**Hand-over after the visit to the forklift maker**

They need a short drive shaft that turns a diesel truck's hydraulic pump from the engine's crankshaft pulley. The engine sits on rubber mounts and the pump on the frame, so the two never stay in line. They want 10,000 shafts a year at about €40 each.

**What it fits**
- Pulley: flat face with a 35 mm spigot, 2 mm high, and four tapped M8 holes at the corners of a 59.1 × 70.5 mm rectangle (92 mm circle). Their bolts are class 8.8.
- Pump: SAE J744 19-4 splined shaft, 11 teeth, 16/32 pitch, with 24 mm of full teeth. Its end lies 271 mm from the pulley's face, and moves 2 mm either way. The pump's face is 32 mm further on.
- The two axes stay parallel, 10 to 20 mm apart.

**What it must do**
- Pass 15 kW at 2,400 rpm without a break. The pump starts under load. They ask for a factor of 1.5 against yield at the worst peak.
- Keep at least 16 mm of the pump's teeth engaged.
- Drive the pump evenly: with the axes parallel, its speed may not swing by more than 0.2% within a turn, because the driver hears it.
- Bend at least 20° at each end, so that the fitter can thread it past the frame.
- Turn inside a 120 mm circle at the pulley and 100 mm elsewhere.
- Weigh no more than 3.1 kg, as it hangs on the crankshaft and pump bearings.
- Meet balance grade G16 (ISO 21940-11).

**Where it lives**
- −25 to +80 °C, with dust, oil and hosing down.
- The 500-hour service is the only care it gets. If it needs grease, allow two points at most, both reached from one side with an ordinary gun.

**Design reasoning**

## From 15 kW to a peak load

At 2,400 rpm, 15 kW is 15,000 / 251 rad/s = 60 N m. I take a factor of 1.5 for a pump that starts loaded and 1.5 for the diesel's uneven torque, which makes the peak 135 N m. The shaft also has to follow 20 mm of offset and 4 mm of axial travel while it turns.

## Taking up the offset

Parallel axes need a joint at each end. The further apart the joints are, the smaller their angle. The flange end takes 31.5 mm and the hub end 52 mm. With 210 mm between joint centres the shaft is 293.5 mm long, which leaves over 7 mm to the pump's face. The worst angle is asin(20/210) = 5.5°.

| Choice | Taken | Rejected, and why |
|---|---|---|
| Joints | Two cross joints | Rubber disc couplings: 5.5° without a break is more than they usually stand |
| Change of length | Hub slides on the pump's spline | A sliding section in the shaft: two more splined pieces against a €40 aim, for 4 mm of travel |
| Middle | 35 × 3 mm tube | Solid 35 mm bar: 0.43 kg more, about 3.2 kg in all |
| Bearings | Needles in hardened cups | Bronze bushes: about 9 MPa at 0.11 m/s without a break, and wear becomes play and unbalance |
| Holding the cups | Snap rings inside the ears | Rings outside: the ears must reach past the cups to carry a groove |

One joint at 5.5° makes the speed swing by ±0.46%. The second cancels this only if the tube's two yokes lie in one plane. They are welded on mandrels to within 0.5°, which leaves about 0.096² × 0.0087 = 0.01%.

## The joint

The needles' middle lies 22.4 mm from the shaft's axis, so each trunnion carries 135,000 / (2 × 22.4) = 3.0 kN at the peak.

- **Trunnion:** 14.7 mm, with a 5 mm grease way. At the undercut root the lever is 5.1 mm and the bending stress about 54 MPa.
- **Needles:** 26 of 2 × 9.8 mm in each cup. By ISO 76 the row holds about 44 × 0.88 × 26 × 2 × 9 = 18 kN at rest.
- **Cups:** 25 mm, 63 mm over a pair, pressed in 0.013 to 0.035 mm tight so that they cannot turn in their ears.
- **Rings:** they stop the cups on milled faces 43 mm apart. Seat, groove and tip can stray 0.06 mm a side; rings graded from 1.12 to 1.28 mm take this up and set 0.06 mm of end play.

## Bending 20° over a thin flange

At the pulley, the tube yoke's ears swing down towards the flange. Over a flat flange they would touch at about 14°. Two dimples 3.2 mm deep raise this to about 22°. They leave 2.8 mm of steel where they overlap the edge of the pilot recess. At the hub the limit is about 27°.

## Torque through weld and spline

The tube seats on a 30 mm spigot against a shoulder, and the weld fills a 1.5 mm bevel. That weld is the weakest ring: 135,000 / (2π × 16.75² × 1.5) = 51 MPa in shear.

The spigots go in at most 0.03 mm tight. That stretches the tube's ends by 0.03 / 30, or about 210 MPa, and with the weld's shear it makes √(210² + 3 × 51²) = 228 MPa, a factor of 1.56 on S355. It falls to 1.5 at a peak of about 167 N m, so the peak I took must be checked by measuring the torque on the truck. At 0.05 mm the fit alone would take about 350 MPa, a factor of 1.0. The loosest spigot has 0.012 mm of play, so it relies on the mandrels until it is welded.

The pump's teeth stay engaged for 18 to 23 mm. At the pitch circle the peak is 15.5 kN. Over 11 flanks of about 1.4 × 18 mm that is 56 MPa if all share it. The hub rubs as it slides, so its teeth are hardened.

At the pulley, friction carries the torque: four M8 bolts at about 17 kN each give 4 × 17 × 0.12 × 46 = 375 N m.

## Grease from one side

Each cross is drilled through both ways, so one nipple feeds four bearings. Both nipples sit in tube yoke cups on the same side. Their tips turn on an 86 mm circle. The seal lips point away from the needles, so old grease can lift them and leave.

## Materials and processes at 10,000 a year

The cost aim settles the tube yoke: one forging serves both ends, so one set of dies makes 20,000 a year.

| Piece | Count | Material | Process | What it asks of the shape |
|---|---|---|---|---|
| Flange yoke | 1 | Steel C45 | Forged, turned, drilled, milled, bored, painted | 5° draft, 1.5 mm stock on turned faces |
| Tube yoke | 2 | Steel S355 | Forged flat, turned, milled, bored, painted | Low carbon for the weld; bores far from the heat |
| Hub yoke | 1 | Steel 42CrMo4 | Forged flat, quenched and tempered, turned, broached, milled, bored, induction hardened, honed, painted | A through bore for the broach |
| Tube | 1 | Steel S355 | Sawn, faced, bored, bevelled, painted | A stock size with metal to bore |
| Cross | 2 | Steel 16MnCr5 | Forged, turned, drilled, milled, carburised, ground, phosphated | An undercut at each trunnion's root |
| Cup | 6 plain, 2 tapped | Steel 16MnCr5 | Cold extruded, turned, carburised, ground, phosphated | Floor about as thick as the wall |
| Seal | 8 | NBR rubber | Compression moulded | Mould parting clear of the lip's edge |

Needles (DIN 5402-3), snap rings and M6 grease nipples (DIN 71412 A) are bought.

## Building it up

1. Press both tube yokes into the tube, weld on mandrels, straighten to 0.15 mm run-out and paint.
2. Grease each cup, fill it with needles and snap in its seal.
3. Hook a cross into the first tube yoke. It is 56 mm over its tips and the ears are 43 mm apart, so one trunnion goes deep into a bore while the other tilts past the opposite ear's bevelled tip. Press in the cups and fit the picked rings.
4. Build the hub yoke and its cross in the same way, hook them into the second tube yoke, and fit its cups and rings.
5. Hook the shaft into the flange yoke and fit the last cups and rings.
6. Screw in the nipples, grease until every seal purges, and balance by drilling the tube yokes' shoulders.

## Check against the brief

| Target | Verdict |
|---|---|
| Pulley and pump fit | Met: 35 mm pilot 2.5 mm deep, 9 mm holes on the pattern, 11-tooth spline |
| 15 kW at 2,400 rpm without a break | Not shown: the needles' life at 60 N m and 5.5° has to be worked out, then run on a rig |
| Factor of 1.5 against yield | **Missed at the tube and flange yokes' ears** |
| 16 mm of teeth engaged | Met only if the pump shaft's end chamfer, which comes off the worst 18 mm, is 2 mm or less; the pump's drawing must confirm it |
| Speed swing up to 0.2% | Met by calculation: 0.01% |
| 20° at each end | Met about the joints' own axes, at 22° and 27°; slanting directions to be tested |
| 120 and 100 mm circles | Met: 107 and 86 mm |
| 3.1 kg | Met: 2.8 kg |
| Balance G16 | To be tested; limit set at 85 g mm in each joint's plane |
| Heat, cold, dust, oil, hosing | To be tested |
| 500 hours between services | To be tested |
| Two grease points, one side | Met |
| €40 | Not costed, so quotes must settle it; served by the shared tube yoke, no sliding section and bought standard parts |

The missed factor comes from the press fit, not the torque. At the tightest fit a stiff cup stretches the ear by 0.035 / 25, which is about 294 MPa. That is a factor of 1.2 on S355, and a little less on normalised C45 at about 340 MPa. The hub yoke's 42CrMo4, quenched and tempered to at least 650 MPa, has 2.2.

A looser fit risks cups that creep in their ears, and a stronger steel in the tube yoke would be harder to weld. Even so, the cups' fit must change before release, to less than 0.027 mm tight (340 / 1.5 = 227 MPa) with the loosest still gripping. How far below 0.027 mm the cups must go, the torque's share in the ear and a creep test must settle; under 0.022 mm (0.035 − 0.013, the spread of bore and cup) the loosest grips only if both are made to closer limits. The model doesn't have this change yet: its cups still have the tighter fit.

Two other weak spots remain. The needles' middle lies only 0.9 mm inside the ear's inner face, so the load bears near that edge; the pressure there must be worked out together with the new fit. Straightening, balancing and ring gauging also have still to be proved in the shop.

design.py (build123d, millimetres) builds the pieces and their assembly, and ends with product, the parts list, where each made piece names the folder of its shop programs. Its other words: bodies: what moves as one, the first standing still; joins: how the copies of a body hold; joints: a tree, each at 0 in the pose drawn; flexible: thin and springy; stops: copies that meet at the end of a range; order: each copy with the way it comes from, and how far; show: about six seconds of the product at work; stands: false if it is held, hung or bolted down; mounted: what a wall, door or bench holds; tube: a soft hose that may be pinched shut; part_of: the larger machine; yearly: how many are made in a year; spec: the ratings, loads, sizes and flows of such a product; tolerances: datums, sizes and fits that matter, by piece.

FILE: design.py
"""Cardan shaft that drives a forklift's hydraulic pump: flange yoke, welded tube, splined hub yoke and two cross joints."""
import math

from build123d import *


CENTRES = 210  # between the two joints
TIP, LEAN, HUB_LEAN, NOD = -8, -20.5, -13.5, 26
DRAFT, EDGE_R, BLEND_R = 5, 2, 3  # on forgings
STOCK, DOME, DOME_R = 1.5, 3.8, 36  # machined away: on a face, and on a stub's domed end

# Cross joint, 25 x 63; places along a trunnion count from the joint's centre
CUP_D, CUP_TOP, CUP_FLOOR = 25, 31.5, 28
CUP_TIGHT, CUP_EDGE, DISH_D, DISH_DEEP = 0.035, 0.5, 13, 0.4
BOSS_D, BOSS_TOP = 10, 32.5  # under a nipple, whose tip reaches into the trunnion's well
LEAD, LEAD_L, THRUST_D, RELIEF = 0.4, 1.5, 12, 0.5  # a cup's lead-in, its thrust pad and the relief round it
TRUNNION_D, NEEDLE_D, NEEDLE_L, NEEDLES = 14.7, 2, 9.8, 26  # a full ring of DIN 5402-3 needles
RADIAL_PLAY, END_PLAY, NEEDLE_PLAY, TIP_EDGE = 0.03, 0.06, 0.4, 0.5
UNDERCUT, UNDERCUT_L, UNDERCUT_R = 0.2, 1, 0.4  # the grinding wheel's run-out at a trunnion's root
LAND_D, LAND_FROM, LAND_LEAD, LAND_LEAD_L = 18, 13, 0.5, 1.5  # the seal's lip runs here, and its end guides the needles
ARM_D, BODY_D, BODY_T = 20, 29, 21.5  # forged middle of the cross
WAY_D, WELL_D, WELL_DEEP, SLOT_D, SLOT_DEEP = 5, 7, 4, 6, 0.8  # grease ways
POCKET_D, POCKET_W, POCKET_R, RIM_D, RIM_L, RIM_EDGE = 22.4, 2, 0.5, 21, 1, 0.3  # the seal lies in a groove inside the cup, behind a rim
SEAL_D, SEAL_BORE, SEAL_T, LIP_L, LIP_T, LIP_FLARE = 22.8, 17.4, 1.8, 1.5, 0.8, 0.4  # as moulded; the lip points outward, so that old grease lifts it
RING_T, RING_D, RING_GAP, GROOVE_D, GROOVE_W = 1.2, 28.5, 21.8, 23, 1.3  # the middle one of the graded rings

# Grease nipple DIN 71412 A, M6 x 1
NIPPLE_D = 6  # thread, major diameter
NIPPLE_DEEP = 5.5  # length of the thread
NIPPLE_AF = 7  # hexagon, across flats
NIPPLE_BODY = 3  # height of the hexagon
NIPPLE_ANGLE = 0  # the head's lean from the thread's axis
NIPPLE_Z = 3  # height at which the head's axis leaves the thread's
NIPPLE_OUT = 0  # along the head's axis to its foot
NIPPLE_HEAD = 6.5  # diameter of the head's bead, which the coupler grips

# Ears and forks
EAR_R, EAR_OUT, EAR_L, EAR_EDGE, CROWN = 17, 33, 18, 3, 2.7
EAR_IN, SEAT_DEEP, SEAT_R = 21.5, 17, 2  # milled seats of the snap rings
SEAT_TOP = 14.5  # above this an ear's tip is bevelled inside, for the cross to tilt past
BORE_TO, BORE_LEAD = 31, 30  # from here outward a cone of so many degrees a side leads the cup in
FORK_IN, CROTCH, CROTCH_R = 19, 26, 15

# Tube and tube yoke
TUBE_D, TUBE_END = 35, 51
COLLAR_D, COLLAR_W = 39.5, 5
TUBE_WALL, SPIGOT_D, SPIGOT_L, SPIGOT_TIGHT = 3, 30, 12, 0.03
SPIGOT_LEAD, SPIGOT_LEAD_L, SEAT_EDGE = 0.6, 2, 0.5
WELD_BEVEL = 1.5  # the weld fills it
# A shoulder's sections: depth under the bore, half width, half thickness, crown, corner radius
TUBE_SHOULDER = [(23, 32.5, 17, 3.5, 3.5), (28, 30.5, 17, 4, 4), (32, 27, 17, 4.5, 6), (36, 22, 17, 5, 9),
                 (40, 18.5, 17.5, 5, 13), (44, 17.5, 17.5, 5, 15), (48, 17.5, 17.5, 5, 15)]

# Hub yoke
HUB_END, NOSE_D, NOSE_L, BEAD_D, BEAD_W = 52, 30, 8, 36, 4.5
NOSE_EDGE, NOSE_ROOT, MOUTH_D, MOUTH_L = 0.8, 1, 20.4, 1.3
HUB_SHOULDER = [(23, 32.5, 17, 3.5, 3.5), (27.5, 31, 17, 4, 5), (31.5, 28, 17, 5, 7), (35, 23.5, 16.5, 5.5, 10),
                (38, 19, 16, 5.5, 12.5), (40.5, 16.5, 16, 5, 14), (43, 16.5, 16, 5, 14)]
PAD_D, PAD_AT, PAD_FROM, PAD_OUT, PAD_CORNER, PAD_EDGE = 18, 31.5, 29, 19, 4, 1.5  # a round pad on each side
TEETH, PITCH, FLANK, MINOR_D, MAJOR_D, SPACE = 11, 16, 30, 16, 19.6, 2.55  # ANSI B92.1 side fit, slides on an SAE J744 19-4 pump shaft

# Flange yoke
JOINT_Z, FLANGE_T, FLANGE_D, LOBE_ANGLE, WAIST, WAIST_L, WAIST_R = 31.5, 8, 107, 16, 37, 28, 30
BOLT_CIRCLE, BOLT_ANGLE, BOLT_D, SPOT_D, SPOT_DEEP = 92, 50, 9, 17, 1  # for M8 bolts
EAR_SLOPE, EAR_T = 12, 14  # the flanks' lean; thickness at the bore, as forged
DIMPLE_R, DIMPLE_AT, DIMPLE_DEEP = 18, 22, 3.2  # room for the swinging ears
PILOT_D, PILOT_DEEP, PILOT_EDGE = 35, 2.5, 0.5  # H7, takes the pulley's spigot

RACE_D = TRUNNION_D + 2 * NEEDLE_D + RADIAL_PLAY
TRUNNION_TIP = CUP_FLOOR - END_PLAY / 2
RACE_TO = CUP_FLOOR + RELIEF - 1
LAND_TO = RACE_TO - NEEDLE_L - NEEDLE_PLAY
POCKET_AT = LAND_TO - POCKET_W
CUP_MOUTH = POCKET_AT - RIM_L
GROOVE_AT = EAR_IN - RING_T
PITCH_D = TEETH * 25.4 / PITCH
TUBE_L = CENTRES - 2 * TUBE_END
SLOPE = math.tan(math.radians(DRAFT))
ARMS = [Rot(0, 90, 0), Rot(0, -90, 0), Rot(90, 0, 0), Rot(-90, 0, 0)]  # of a cross
UP = (Align.CENTER, Align.CENTER, Align.MIN)


def polar(r, angle):
    return r * math.cos(math.radians(angle)), r * math.sin(math.radians(angle))


BOLT_X, BOLT_Y = polar(BOLT_CIRCLE / 2, BOLT_ANGLE)


def turned(*points):
    """A solid of revolution about z, from (radius, z) points; a third number rounds that corner."""
    with BuildPart(mode=Mode.PRIVATE) as solid:
        with BuildSketch(Plane.XZ):
            Polygon(*(p[:2] for p in points), align=None)
            for r, z, corner in (p for p in points if len(p) == 3):
                fillet(vertices().sort_by_distance((r, z))[0], corner)
        revolve()
    return solid.part


def section(depth, wide, thick, crown, corner):
    """Across a fork: flat toward the dies, crowned at the parting for draft."""
    with BuildSketch(Plane.XY.offset(-depth), mode=Mode.PRIVATE) as cut:
        with BuildLine():
            right = ThreePointArc((wide - crown, -thick), (wide, 0), (wide - crown, thick))
            left = ThreePointArc((crown - wide, thick), (-wide, 0), (crown - wide, -thick))
            Line(right @ 1, left @ 0)
            Line(left @ 1, right @ 0)
        make_face()
        fillet(cut.vertices(), corner)
    return cut.sketch


def forged_fork(shoulder, ring_d, ring_w, ring_end, stub_d, stub_end):
    """Two ears on x, a shoulder, a raised ring and a stub down z; the dies part on y = 0."""
    ears = section(0, EAR_OUT, EAR_R, CROWN, EAR_EDGE)
    with BuildPart(mode=Mode.PRIVATE) as fork:
        loft([section(EAR_L, EAR_OUT, EAR_R, CROWN, EAR_EDGE), *(section(*row) for row in shoulder)])
        extrude(ears, -EAR_L)
        revolve(split(ears, Plane.ZX, mode=Mode.PRIVATE).faces(), Axis.X, 180)
        for y in (-EAR_OUT, 0, EAR_OUT):
            flare = abs(y) * SLOPE
            with BuildSketch(Plane.XZ.offset(y)), Locations((0, CROTCH)):
                RectangleRounded(2 * (FORK_IN + flare), 2 * (2 * CROTCH + flare), CROTCH_R + flare)
        loft(ruled=True, mode=Mode.SUBTRACT)
        fillet(fork.edges(Select.NEW), EDGE_R)
        r, stub, end = ring_d / 2, stub_d / 2 + STOCK, stub_end + DOME
        add(turned((0, ring_w - ring_end + r / 2), (r, ring_w - ring_end - 0.5, EDGE_R), (r, -ring_end - 0.5, EDGE_R), (stub, -ring_end - 2 * STOCK, EDGE_R),
                   (stub, -stub_end - 0.5, EDGE_R), (0.4 * stub, -end, DOME_R), (0, -end)))
    return fork.part


def ear_cuts():
    """Seats for the snap rings, and both cup bores in line with their lead-ins."""
    r, flare = CUP_D / 2, STOCK + CROWN
    mouth = [(r, BORE_TO), (r + flare * math.tan(math.radians(BORE_LEAD)), BORE_TO + flare), (0, BORE_TO + flare)]
    with BuildPart(mode=Mode.PRIVATE) as cuts:
        with BuildSketch(Plane.XZ):
            side = [(EAR_IN, -SEAT_DEEP), (EAR_IN, SEAT_TOP), (EAR_IN + EAR_R, SEAT_TOP + EAR_R)]
            Polygon(*side, *((-x, z) for x, z in side[::-1]), align=None)
            fillet(vertices().group_by(Axis.Y)[0], SEAT_R)
        extrude(amount=EAR_OUT, both=True)
        add(ARMS[0] * turned(*mouth, *((x, -z) for x, z in mouth[::-1])))
    return cuts.part


def tube_forging():
    return forged_fork(TUBE_SHOULDER, COLLAR_D, COLLAR_W, TUBE_END, SPIGOT_D, TUBE_END + SPIGOT_L)


def make_tube_yoke():
    r, end = (SPIGOT_D + SPIGOT_TIGHT) / 2, TUBE_END + SPIGOT_L
    with BuildPart() as yoke:
        add(tube_forging())
        add(turned((COLLAR_D, -TUBE_END), (r, -TUBE_END), (r, SPIGOT_LEAD_L - end), (r - SPIGOT_LEAD, -end), (0, -end), (0, -2 * end), (COLLAR_D, -2 * end)), mode=Mode.SUBTRACT)
        add(ear_cuts(), mode=Mode.SUBTRACT)
    return yoke.part


def spline_flank(side, turn=0):
    """Ten points on the involute flank of one tooth space, from inside the bore to the major diameter."""
    pressure, start, points = math.radians(FLANK), MINOR_D - 0.2, []
    for d in (start + (MAJOR_D - start) * k / 9 for k in range(10)):
        angle = math.acos(PITCH_D * math.cos(pressure) / d)
        half_space = SPACE / PITCH_D + math.tan(pressure) - pressure - math.tan(angle) + angle
        points.append(polar(d / 2, turn + side * math.degrees(half_space)))
    return points


def hub_forging():
    with BuildPart(mode=Mode.PRIVATE) as forging:
        add(forged_fork(HUB_SHOULDER, BEAD_D, BEAD_W, HUB_END - NOSE_L, NOSE_D, HUB_END))
        with BuildPart() as pads:
            with BuildSketch(Plane.XZ):
                with Locations((0, -PAD_AT)):
                    Circle(PAD_D / 2 + PAD_OUT * SLOPE)
                Rectangle(2 * PAD_D, 2 * (PAD_FROM - PAD_OUT * SLOPE), mode=Mode.SUBTRACT)
                fillet(vertices(), PAD_CORNER)
            extrude(amount=PAD_OUT, both=True, taper=DRAFT)
            fillet(pads.faces().filter_by(Plane.XZ).edges(), PAD_EDGE)
    return forging.part


def make_hub_yoke():
    r, step = NOSE_D / 2, HUB_END - NOSE_L
    with BuildSketch() as space:
        with BuildLine():
            left, right = Spline(spline_flank(1)), Spline(spline_flank(-1))
            Line(left @ 0, right @ 0)
            RadiusArc(left @ 1, right @ 1, MAJOR_D / 2)
        make_face()
    with BuildPart() as yoke:
        add(hub_forging())
        add(turned((BEAD_D, -step), (r, -step, NOSE_ROOT), (r, NOSE_EDGE - HUB_END), (r - NOSE_EDGE, -HUB_END), (MOUTH_D / 2, -HUB_END), (MINOR_D / 2, MOUTH_L - HUB_END),
                   (MINOR_D / 2, 0), (0, 0), (0, -2 * HUB_END), (BEAD_D, -2 * HUB_END)), mode=Mode.SUBTRACT)
        with BuildSketch(), PolarLocations(0, TEETH):
            add(space.sketch)
        extrude(amount=-HUB_END, mode=Mode.SUBTRACT)
        add(ear_cuts(), mode=Mode.SUBTRACT)
    return yoke.part


def flange_forging():
    """Forged with the ears upright; the dies part at the flange's face."""
    face = Plane.XY.offset(-JOINT_Z)
    with BuildSketch(face, mode=Mode.PRIVATE) as star:
        lobe = [polar(FLANGE_D / 2 + 2 * STOCK, BOLT_ANGLE + a) for a in (-LOBE_ANGLE / 2, LOBE_ANGLE / 2)]
        quarter = [(WAIST, WAIST_L / 2), *lobe, (WAIST_L / 2, WAIST)]
        half = quarter + [(-x, y) for x, y in quarter[::-1]]
        Polygon(*half, *((-x, -y) for x, y in half), align=None)
        fillet(vertices().filter_by(lambda v: math.hypot(v.X, v.Y) < BOLT_CIRCLE / 2), WAIST_R)
        fillet(vertices().filter_by(lambda v: math.hypot(v.X, v.Y) > FLANGE_D / 2), BLEND_R)
    with BuildPart(mode=Mode.PRIVATE) as forging:
        with BuildSketch(Plane.YZ):
            with BuildLine():
                y, z = polar(EAR_R, EAR_SLOPE)
                foot = y + (z + JOINT_Z) * math.tan(math.radians(EAR_SLOPE))
                Polyline((y, z), (foot, -JOINT_Z), (-foot, -JOINT_Z), (-y, z))
                ThreePointArc((-y, z), (0, EAR_R), (y, z))
            make_face()
        extrude(amount=FLANGE_D, both=True)
        with BuildSketch(Plane.XZ), Locations(*[(side * (EAR_OUT - EAR_T / 2), 0) for side in (1, -1)]):
            Trapezoid(EAR_T + 2 * JOINT_Z * SLOPE, 2 * JOINT_Z, 90 - DRAFT)
        extrude(amount=FLANGE_D, both=True, mode=Mode.INTERSECT)
        fillet(edges().filter_by(Axis.X, reverse=True).filter_by_position(Axis.Z, 1 - JOINT_Z, EAR_R), EAR_EDGE)
        with Locations(face):
            Cylinder(FLANGE_D, FLANGE_T, align=UP)
        fillet(forging.edges(Select.NEW).group_by(Axis.Z)[-1], BLEND_R)
        extrude(star.sketch, JOINT_Z + 2 * EAR_R, taper=DRAFT, mode=Mode.INTERSECT)
        extrude(star.sketch, -STOCK, taper=DRAFT)
        with Locations(*[(0, y, FLANGE_T - JOINT_Z + DIMPLE_R - DIMPLE_DEEP) for y in (DIMPLE_AT, -DIMPLE_AT)]):
            Sphere(DIMPLE_R, mode=Mode.SUBTRACT)
    return forging.part


def make_flange_yoke():
    with BuildPart() as yoke:
        add(flange_forging())
        with Locations((0, 0, -JOINT_Z)):
            Cylinder(FLANGE_D / 2, FLANGE_D, align=UP, mode=Mode.INTERSECT)
            Cylinder(PILOT_D / 2, PILOT_DEEP, align=UP, mode=Mode.SUBTRACT)
        chamfer(faces().sort_by(Axis.Z)[0].inner_wires().edges(), PILOT_EDGE)
        with Locations((0, 0, FLANGE_T - JOINT_Z)), GridLocations(2 * BOLT_X, 2 * BOLT_Y, 2, 2):
            CounterBoreHole(BOLT_D / 2, SPOT_D / 2, SPOT_DEEP)
        add(ear_cuts(), mode=Mode.SUBTRACT)
    return yoke.part


def make_tube():
    with BuildPart() as tube:
        Cylinder(TUBE_D / 2, TUBE_L)
        Hole(TUBE_D / 2 - TUBE_WALL)
        with Locations(Plane.XY.offset(TUBE_L / 2), Plane.YX.offset(TUBE_L / 2)):
            Cylinder(SPIGOT_D / 2, 2 * (SPIGOT_L + 1), mode=Mode.SUBTRACT)
        for end in (0, -1):
            chamfer(faces().sort_by(Axis.Z)[end].inner_wires().edges(), SEAT_EDGE)
            chamfer(faces().sort_by(Axis.Z)[end].outer_wire().edges(), WELD_BEVEL)
    return tube.part


def cross_forging():
    r, end = TRUNNION_D / 2 + STOCK, TRUNNION_TIP + STOCK
    arm = turned((0, ARM_D / 3), (ARM_D / 2, ARM_D / 3), (ARM_D / 2, LAND_TO + 1), (r, LAND_TO + 3), (r, end - 0.5, EDGE_R), (0, end + STOCK))
    with BuildPart(mode=Mode.PRIVATE) as forging:
        Sphere(BODY_D / 2, rotation=(0, 0, 45))
        Box(2 * BODY_D, 2 * BODY_D, BODY_T, mode=Mode.INTERSECT)
        with Locations(*ARMS):
            add(arm)
    return forging.part


def make_cross():
    r, land, tip, well = TRUNNION_D / 2, LAND_D / 2, TRUNNION_TIP, TRUNNION_TIP - WELL_DEEP
    with BuildPart() as cross:
        add(cross_forging())
        chips = turned((ARM_D / 2 + 1, LAND_FROM), (land, LAND_FROM), (land, LAND_TO - LAND_LEAD_L), (land - LAND_LEAD, LAND_TO),
                       (r - UNDERCUT, LAND_TO, UNDERCUT_R), (r - UNDERCUT, LAND_TO + UNDERCUT_L - 2 * UNDERCUT), (r, LAND_TO + UNDERCUT_L),
                       (r, tip - TIP_EDGE), (r - TIP_EDGE, tip), (WELL_D / 2, tip), (WELL_D / 2, well), (0, well - 0.3 * WELL_D),
                       (0, 2 * tip), (ARM_D / 2 + 1, 2 * tip))
        for arm in ARMS:
            add(arm * chips, mode=Mode.SUBTRACT)
        for arm in ARMS[::2]:
            with Locations(arm):
                Cylinder(WAY_D / 2, 2 * tip, mode=Mode.SUBTRACT)
        with PolarLocations(tip - SLOT_DEEP + SLOT_D / 2, 4):
            Cylinder(SLOT_D / 2, BODY_T, mode=Mode.SUBTRACT)
    return cross.part


def make_cup():
    r, rim = (CUP_D + CUP_TIGHT) / 2, RIM_D / 2
    with BuildPart() as cup:
        add(turned((0, CUP_FLOOR), (THRUST_D / 2, CUP_FLOOR), (THRUST_D / 2 + RELIEF, CUP_FLOOR + RELIEF), (RACE_D / 2 - 1, CUP_FLOOR + RELIEF),
                   (RACE_D / 2, RACE_TO), (RACE_D / 2, LAND_TO), (POCKET_D / 2, LAND_TO, POCKET_R), (POCKET_D / 2, POCKET_AT), (rim, POCKET_AT),
                   (rim, CUP_MOUTH + 2 * RIM_EDGE), (rim + RIM_EDGE, CUP_MOUTH), (r - LEAD, CUP_MOUTH), (r, CUP_MOUTH + LEAD_L),
                   (r, GROOVE_AT), (GROOVE_D / 2, GROOVE_AT), (GROOVE_D / 2, GROOVE_AT + GROOVE_W), (r, GROOVE_AT + GROOVE_W), (r, CUP_TOP - CUP_EDGE), (r - CUP_EDGE, CUP_TOP),
                   (DISH_D / 2 + DISH_DEEP, CUP_TOP), (DISH_D / 2, CUP_TOP - DISH_DEEP), (0, CUP_TOP - DISH_DEEP)))
    return cup.part


def make_greaser_cup():
    with BuildPart() as cup:
        add(make_cup())
        with Locations((0, 0, CUP_FLOOR)):
            Cylinder(BOSS_D / 2, BOSS_TOP - CUP_FLOOR, align=UP)
        Hole(NIPPLE_D / 2)
    return cup.part


def make_seal():
    """A ring that keeps the needles in, and a lip whose flared end rides up the land's cone."""
    lip, out, top, foot = SEAL_BORE / 2, SEAL_D / 2, POCKET_AT + SEAL_T, POCKET_AT - LIP_L
    with BuildPart() as seal:
        add(turned((out, POCKET_AT), (out, top, POCKET_R), (lip + LIP_FLARE, top), (lip + LIP_T, top - LIP_L), (lip, foot + LIP_T), (lip + LIP_FLARE, foot),
                   (lip + LIP_T, foot), (lip + 2 * LIP_T, POCKET_AT)))
    return seal.part


def make_needles():
    with BuildPart() as needles:
        with BuildSketch(Plane.XY.offset(LAND_TO + NEEDLE_PLAY / 2)), PolarLocations((TRUNNION_D + RACE_D) / 4, NEEDLES):
            Circle(NEEDLE_D / 2)
        extrude(amount=NEEDLE_L)
    return needles.part


def make_snap_ring():
    with BuildPart() as ring:
        with BuildSketch(Plane.XY.offset(GROOVE_AT)):
            Circle(RING_D / 2)
            Circle(GROOVE_D / 2, mode=Mode.SUBTRACT)
            Rectangle(RING_GAP, RING_D, align=(Align.CENTER, Align.MAX), mode=Mode.SUBTRACT)
        extrude(amount=RING_T)
    return ring.part


def make_nipple():
    lean = math.radians(NIPPLE_ANGLE)
    along = (math.sin(lean), 0, math.cos(lean))
    with BuildPart() as nipple:
        Cylinder(NIPPLE_D / 2, NIPPLE_DEEP, align=(Align.CENTER, Align.CENTER, Align.MAX))
        chamfer(nipple.edges().group_by(Axis.Z)[0], 0.6)
        with BuildSketch():
            RegularPolygon(NIPPLE_AF / 2, 6, major_radius=False, rotation=30)  # a flat faces +x
        extrude(amount=NIPPLE_BODY)
        with BuildSketch(Plane(origin=(0, 0, NIPPLE_Z), x_dir=(along[2], 0, -along[0]), z_dir=(0, -1, 0))):  # half the head
            f = NIPPLE_OUT
            Polygon((0, 0), (3, 0), (3, f), (2.45, f + 1.4), (2.45, f + 2.8), (NIPPLE_HEAD / 2, f + 3.8), (NIPPLE_HEAD / 2, f + 4.9), (1.6, f + 7.5), (0, f + 7.5), align=None)
        revolve(axis=Axis((0, 0, NIPPLE_Z), along))
        with Locations(Plane(origin=(0, 0, NIPPLE_Z), x_dir=(along[2], 0, -along[0]), z_dir=along).offset(NIPPLE_OUT + 7.5)):
            Cylinder(1, 1, mode=Mode.SUBTRACT)
            with Locations((0, 0, -0.9)):
                Sphere(0.9)  # the ball that closes it
        with Locations((0, 0, -NIPPLE_DEEP)):
            Cylinder(1.25, NIPPLE_DEEP + NIPPLE_Z, align=(Align.CENTER, Align.CENTER, Align.MIN), mode=Mode.SUBTRACT)
    return nipple.part


flange_at = Pos(0, 0, JOINT_Z)
low_cross_at = flange_at * Rot(TIP, 0, 0)
tube_at = low_cross_at * Rot(0, LEAN, 0)
top_at = tube_at * Pos(0, 0, CENTRES)
top_cross_at = top_at * Rot(0, HUB_LEAN, 0)
hub_at = top_cross_at * Rot(NOD, 0, 0)
yokes = [flange_at, tube_at * Rot(0, 180, 0) * Rot(0, 0, 90), top_at * Rot(0, 0, 90), hub_at * Rot(180, 0, 0)]
cups = [yoke * Rot(0, 0, turn) * Rot(90, 0, 0) * Rot(0, 90, 0) for yoke in yokes for turn in (0, 180)]  # in the order of the yokes; a cup's y points to the ear's tip
GREASED = (3, 5)  # the tube yokes' front cups

if __name__ == "__main__":
    tube_yoke, cross, cup, greaser = make_tube_yoke(), make_cross(), make_cup(), make_greaser_cup()
    seal, needles, ring, nipple = make_seal(), make_needles(), make_snap_ring(), make_nipple()
    assembly = Compound(children=[
        yokes[0] * make_flange_yoke(),  # Flange yoke-1
        *[at * tube_yoke for at in yokes[1:3]],  # Tube yoke
        yokes[3] * make_hub_yoke(),  # Hub yoke-1
        tube_at * Pos(0, 0, CENTRES / 2) * make_tube(),  # Tube-1
        *[at * cross for at in (low_cross_at, top_cross_at)],  # Cross
        *[at * cup for k, at in enumerate(cups) if k not in GREASED],  # Cup
        *[cups[k] * greaser for k in GREASED],  # Greaser cup
        *[at * needles for at in cups],  # Needles
        *[at * seal for at in cups],  # Seal
        *[at * ring for at in cups],  # Snap ring
        *[cups[k] * Pos(0, 0, BOSS_TOP) * nipple for k in GREASED],  # Grease nipple
    ])

CUP_NAMES = ["Cup-1", "Cup-2", "Cup-3", "Greaser cup-1", "Cup-4", "Greaser cup-2", "Cup-5", "Cup-6"]
YOKE_NAMES = ["Flange yoke-1", "Tube yoke-1", "Tube yoke-2", "Hub yoke-1"]

SWING_AT, SWING, TILT_AT, TILT, HOOK_OUT, HOOK_SLIDE = (13, 0, -49), 9, (26, 0, 7), 21, 39, 18  # a cross's way out of a yoke
REACH, TIP_REACH = 27.6, 22.3  # an ear meets the other yoke's crotch, or the flange
PEAK_TORQUE = 135000  # N mm
NEEDLE_AT = (LAND_TO + RACE_TO) / 2
# Bores and ring seats centre a cross on its yoke; seat, cup floor and tip stray 0.06 a side together, which the graded rings take up
EAR_FITS = [fit for side in (1, -1) for fit in ({"at": [side * CUP_FLOOR, 0, CUP_D / 2], "size": "H6", "position": 0.05}, {"at": [side * EAR_IN, 0, -RING_D / 2], "place": 0.03})]
CUP_SKIN = [(CUP_D + CUP_TIGHT) / 2, 0, CUP_FLOOR]
CUP_FITS = {"datums": [[(CUP_D + GROOVE_D) / 4, 0, GROOVE_AT], CUP_SKIN],
            "features": [{"at": CUP_SKIN, "size": "h5"}, {"at": [RACE_D / 2, 0, NEEDLE_AT], "size": "H6", "position": 0.02, "ra": 0.2}, {"at": [THRUST_D / 2 - 1, 0, CUP_FLOOR], "place": 0.02}]}
PILOT, SPIGOT = [PILOT_D / 2, 0, PILOT_DEEP / 2 - JOINT_Z], [(SPIGOT_D + SPIGOT_TIGHT) / 2, 0, -TUBE_END - SPIGOT_L / 2]
PHASE, RUN_OUT, UNBALANCE = 0.5, 0.15, 85  # limits: degrees between the tube yokes, mm on the tube, g mm in each joint's plane (ISO 21940-11 G16)
RUN_ANGLE = 18


def point(at, *xyz):
    return list((at * Pos(*xyz)).position)


def way(at, *xyz):
    return list((at * Pos(*xyz)).position - at.position)


def bearings(yoke):
    return [name for k in (2 * yoke, 2 * yoke + 1) for name in (CUP_NAMES[k], f"Needles-{k + 1}", f"Seal-{k + 1}", f"Snap ring-{k + 1}")]


def hook(name, yoke):
    """The step that puts a cross, with all that it carries, into a yoke. Backward: it swings deep into one bore, tilts about that ear, and slides out over the other."""
    at, (x, z), drift = yokes[yoke], polar(HOOK_SLIDE, HOOK_OUT), 0.1  # the tilt is written as part of a screw's turn, with this much sideways travel
    return {"put": [name], "turn": {"at": point(at, *SWING_AT), "axis": way(at, 0, 1, 0), "angle": SWING}, "lead": drift * 360 / TILT, "at": point(at, *TILT_AT),
            "path": [way(at, 0, drift, 0), way(at, -x, 0, z), way(at, 0, 0, 50)]}


def press_cups(yoke):
    """Each cup is greased, filled and sealed, pressed into its ear, and caught by its ring."""
    return [step for k in (2 * yoke, 2 * yoke + 1) for step in (
        {"group": f"bearing {k + 1}", "steps": [{"put": [CUP_NAMES[k]]}, *({"put": [f"{name}-{k + 1}"], "from": way(cups[k], 0, 0, -1), "travel": 20} for name in ("Needles", "Seal"))]},
        {"put": [f"@bearing {k + 1}"], "from": way(cups[k], 0, 0, 1), "travel": 25},
        {"put": [f"Snap ring-{k + 1}"], "from": way(cups[k], 0, 1, 0), "travel": 30, "pick": f"by gauge, for {END_PLAY} end play and a centred cross"})]


def running(turn):
    """The hinges' angles, seen from the flange, after so many degrees of running with the hub parallel to the flange."""
    x, y = polar(math.sin(math.radians(RUN_ANGLE)), 180 - turn)
    lean, tip = math.degrees(math.asin(x)), math.degrees(math.atan2(-y, math.cos(math.radians(RUN_ANGLE))))
    return {"tip": tip - TIP, "lean": lean - LEAN, "hub lean": -lean - HUB_LEAN, "nod": -tip - NOD}


def hinge(name, on, moves, yoke, axis, pose, reach):
    """A yoke swings freely on two trunnions. In the truck, pulley and pump set its angle; a loose shaft falls until its yokes meet."""
    at = (flange_at, tube_at, top_at, hub_at)[yoke]
    return {"name": name, "type": "hinge", "on": on, "moves": moves, "at": point(at, 0, 0, 0), "axis": way(at, *axis), "range": [-reach - pose, reach - pose], "holds_by": "load"}


product = {
    "name": "Cardan drive shaft for a forklift's hydraulic pump",
    "yearly": 10000,
    "part_of": "forklift's hydraulic pump drive",
    "stands": False,
    "mounted": ["Flange yoke-1", "Hub yoke-1"],  # bolted to the engine's pulley; slid on the pump's shaft
    "pieces": {
        "Flange yoke": {"folder": "flange_yoke", "material": "steel C45", "finish": "black paint"},
        "Hub yoke": {"folder": "hub_yoke", "material": "alloy steel 42CrMo4", "finish": "black paint"},
        "Tube yoke": {"folder": "tube_yoke", "material": "structural steel S355", "finish": "black paint"},
        "Tube": {"folder": "tube", "material": "structural steel S355", "finish": "black paint"},
        "Cross": {"folder": "cross", "material": "case-hardening steel 16MnCr5", "finish": "#403c36 phosphated steel"},
        "Cup": {"folder": "cup", "material": "case-hardening steel 16MnCr5", "finish": "#403c36 phosphated steel"},
        "Greaser cup": {"folder": "greaser_cup", "material": "case-hardening steel 16MnCr5", "finish": "#403c36 phosphated steel"},
        "Seal": {"folder": "seal", "material": "rubber NBR", "finish": "black rubber"},
        "Needles": {"bought": "needle rollers DIN 5402-3 2 x 9.8, row of 26", "material": "bearing steel 100Cr6", "finish": "bright steel", "grams": 6.3},
        "Snap ring": {"bought": "crescent retaining ring 25, fitted from the side, graded 1.12 to 1.28 thick in steps of 0.02", "material": "spring steel", "finish": "blackened steel", "grams": 1.4, "flexible": True},
        "Grease nipple": {"bought": "grease nipple M6, DIN 71412 A, straight", "material": "zinc steel", "finish": "zinc steel", "grams": 3.1,
                          "threads": [{"male": True, "d": NIPPLE_D, "pitch": 1, "from": [0, 0, -NIPPLE_DEEP], "to": [0, 0, 0]}]},  # a taper thread, which seals and locks; drawn parallel
    },
    "bodies": {  # each row of loose needles rolls, but is listed as one piece that goes with its cup
        "flange": ["Flange yoke-1", *bearings(0)],
        "low cross": ["Cross-1"],
        "tube": ["Tube-1", "Tube yoke-1", "Tube yoke-2", *bearings(1), *bearings(2), "Grease nipple-1", "Grease nipple-2"],
        "top cross": ["Cross-2"],
        "hub": ["Hub yoke-1", *bearings(3)],
    },
    "joins": [
        *[[yoke, "Tube-1", how] for yoke in YOKE_NAMES[1:3] for how in ("press", "weld")],  # MIG, all round
        *[[cup, YOKE_NAMES[k // 2], "press"] for k, cup in enumerate(CUP_NAMES)],
        *[[f"Seal-{k + 1}", cup, "snap"] for k, cup in enumerate(CUP_NAMES)],  # into the groove behind the cup's rim
        *[[f"Snap ring-{k + 1}", cup, "snap"] for k, cup in enumerate(CUP_NAMES)],
    ],
    "joints": [
        hinge("tip", "flange", "low cross", 0, (1, 0, 0), TIP, TIP_REACH),
        hinge("lean", "low cross", "tube", 1, (0, 1, 0), LEAN, REACH),
        hinge("hub lean", "tube", "top cross", 2, (0, 1, 0), HUB_LEAN, REACH),
        hinge("nod", "top cross", "hub", 3, (1, 0, 0), NOD, REACH),
    ],
    "stops": [{"joint": joint, "at": side * reach - pose, "between": pair} for side in (-1, 1) for joint, pose, reach, pair in (
        ("tip", TIP, TIP_REACH, YOKE_NAMES[:2]), ("lean", LEAN, REACH, YOKE_NAMES[:2]), ("hub lean", HUB_LEAN, REACH, YOKE_NAMES[2:]), ("nod", NOD, REACH, YOKE_NAMES[2:]))],
    "order": [
        {"put": ["Flange yoke-1"]},
        {"group": "shaft", "steps": [
            {"put": ["Tube-1"]},
            {"put": ["Tube yoke-1"], "from": way(yokes[1], 0, 0, 1), "travel": 20},
            {"put": ["Tube yoke-2"], "from": way(yokes[2], 0, 0, 1), "travel": 20,
             "then": f"weld on mandrels through both pairs of bores, in phase within {PHASE} degrees; straighten to {RUN_OUT} run-out; paint"},
            hook("Cross-1", 1), *press_cups(1),
            {"group": "head", "steps": [{"put": ["Hub yoke-1"]}, hook("Cross-2", 3), *press_cups(3)]},
            hook("@head", 2), *press_cups(2)]},
        hook("@shaft", 0), *press_cups(0),
        {"put": ["Grease nipple-1"], "from": way(cups[GREASED[0]], 0, 0, 1), "travel": 10},
        {"put": ["Grease nipple-2"], "from": way(cups[GREASED[1]], 0, 0, 1), "travel": 10,
         "then": f"grease until all seals purge; balance on pilot and spline to {UNBALANCE} g mm a plane, by drilling the tube yokes' shoulders; touch up the paint"},
    ],
    "show": [{"move": running(0), "seconds": 1.2}, *({"move": running(turn), "seconds": 0.1, "steady": True} for turn in range(15, 721, 15))],
    "tolerances": {
        "Flange yoke": {"datums": [[WAIST - 5, 0, -JOINT_Z], PILOT], "features": [*EAR_FITS, {"at": PILOT, "size": "H7"}]},
        "Tube yoke": {"datums": [[TUBE_D / 2, 0, -TUBE_END], SPIGOT], "features": [*EAR_FITS, {"at": SPIGOT, "size": "h7"}]},
        "Hub yoke": {"datums": [[(MOUTH_D + NOSE_D) / 4, 0, -HUB_END], [-MINOR_D / 2, 0, -(CROTCH + HUB_END) / 2]], "features": EAR_FITS},
        "Tube": {"datums": [[TUBE_D / 2, 0, 0]], "features": [{"at": [SPIGOT_D / 2, 0, side * (TUBE_L - SPIGOT_L) / 2], "size": "H7", "position": 0.05} for side in (1, -1)]},
        "Cross": {"features": [fit for arm in ARMS for fit in ({"at": point(arm, TRUNNION_D / 2, 0, NEEDLE_AT), "size": "h5", "position": 0.02, "ra": 0.2},
                                                               {"at": point(arm * Rot(0, 0, 45), THRUST_D / 2, 0, TRUNNION_TIP), "place": 0.01})]},
        "Cup": CUP_FITS,
        "Greaser cup": CUP_FITS,
    },
    "spec": {
        "use": "vehicle", "rpm": 2400, "celsius": [-25, 80], "grams": 2800, "mates": [["Flange yoke-1", f"PCD {BOLT_CIRCLE}"]],
        # The peak torque loads all eight cups alike; it is stated as the needles' force on the flange's two
        "loads": [{"on": CUP_NAMES[k], "newtons": round(PEAK_TORQUE / (2 * NEEDLE_AT)), "way": way(cups[k], 1, 0, 0), "at": point(cups[k], 0, 0, NEEDLE_AT)} for k in (0, 1)],
        "flows": [{"of": "grease", "bar": 15, "in": point(cups[k], 0, 0, CUP_TOP), "out": point(cups[k - 1], 0, 0, TRUNNION_TIP - 1), "bore": 2} for k in GREASED],
    },
}
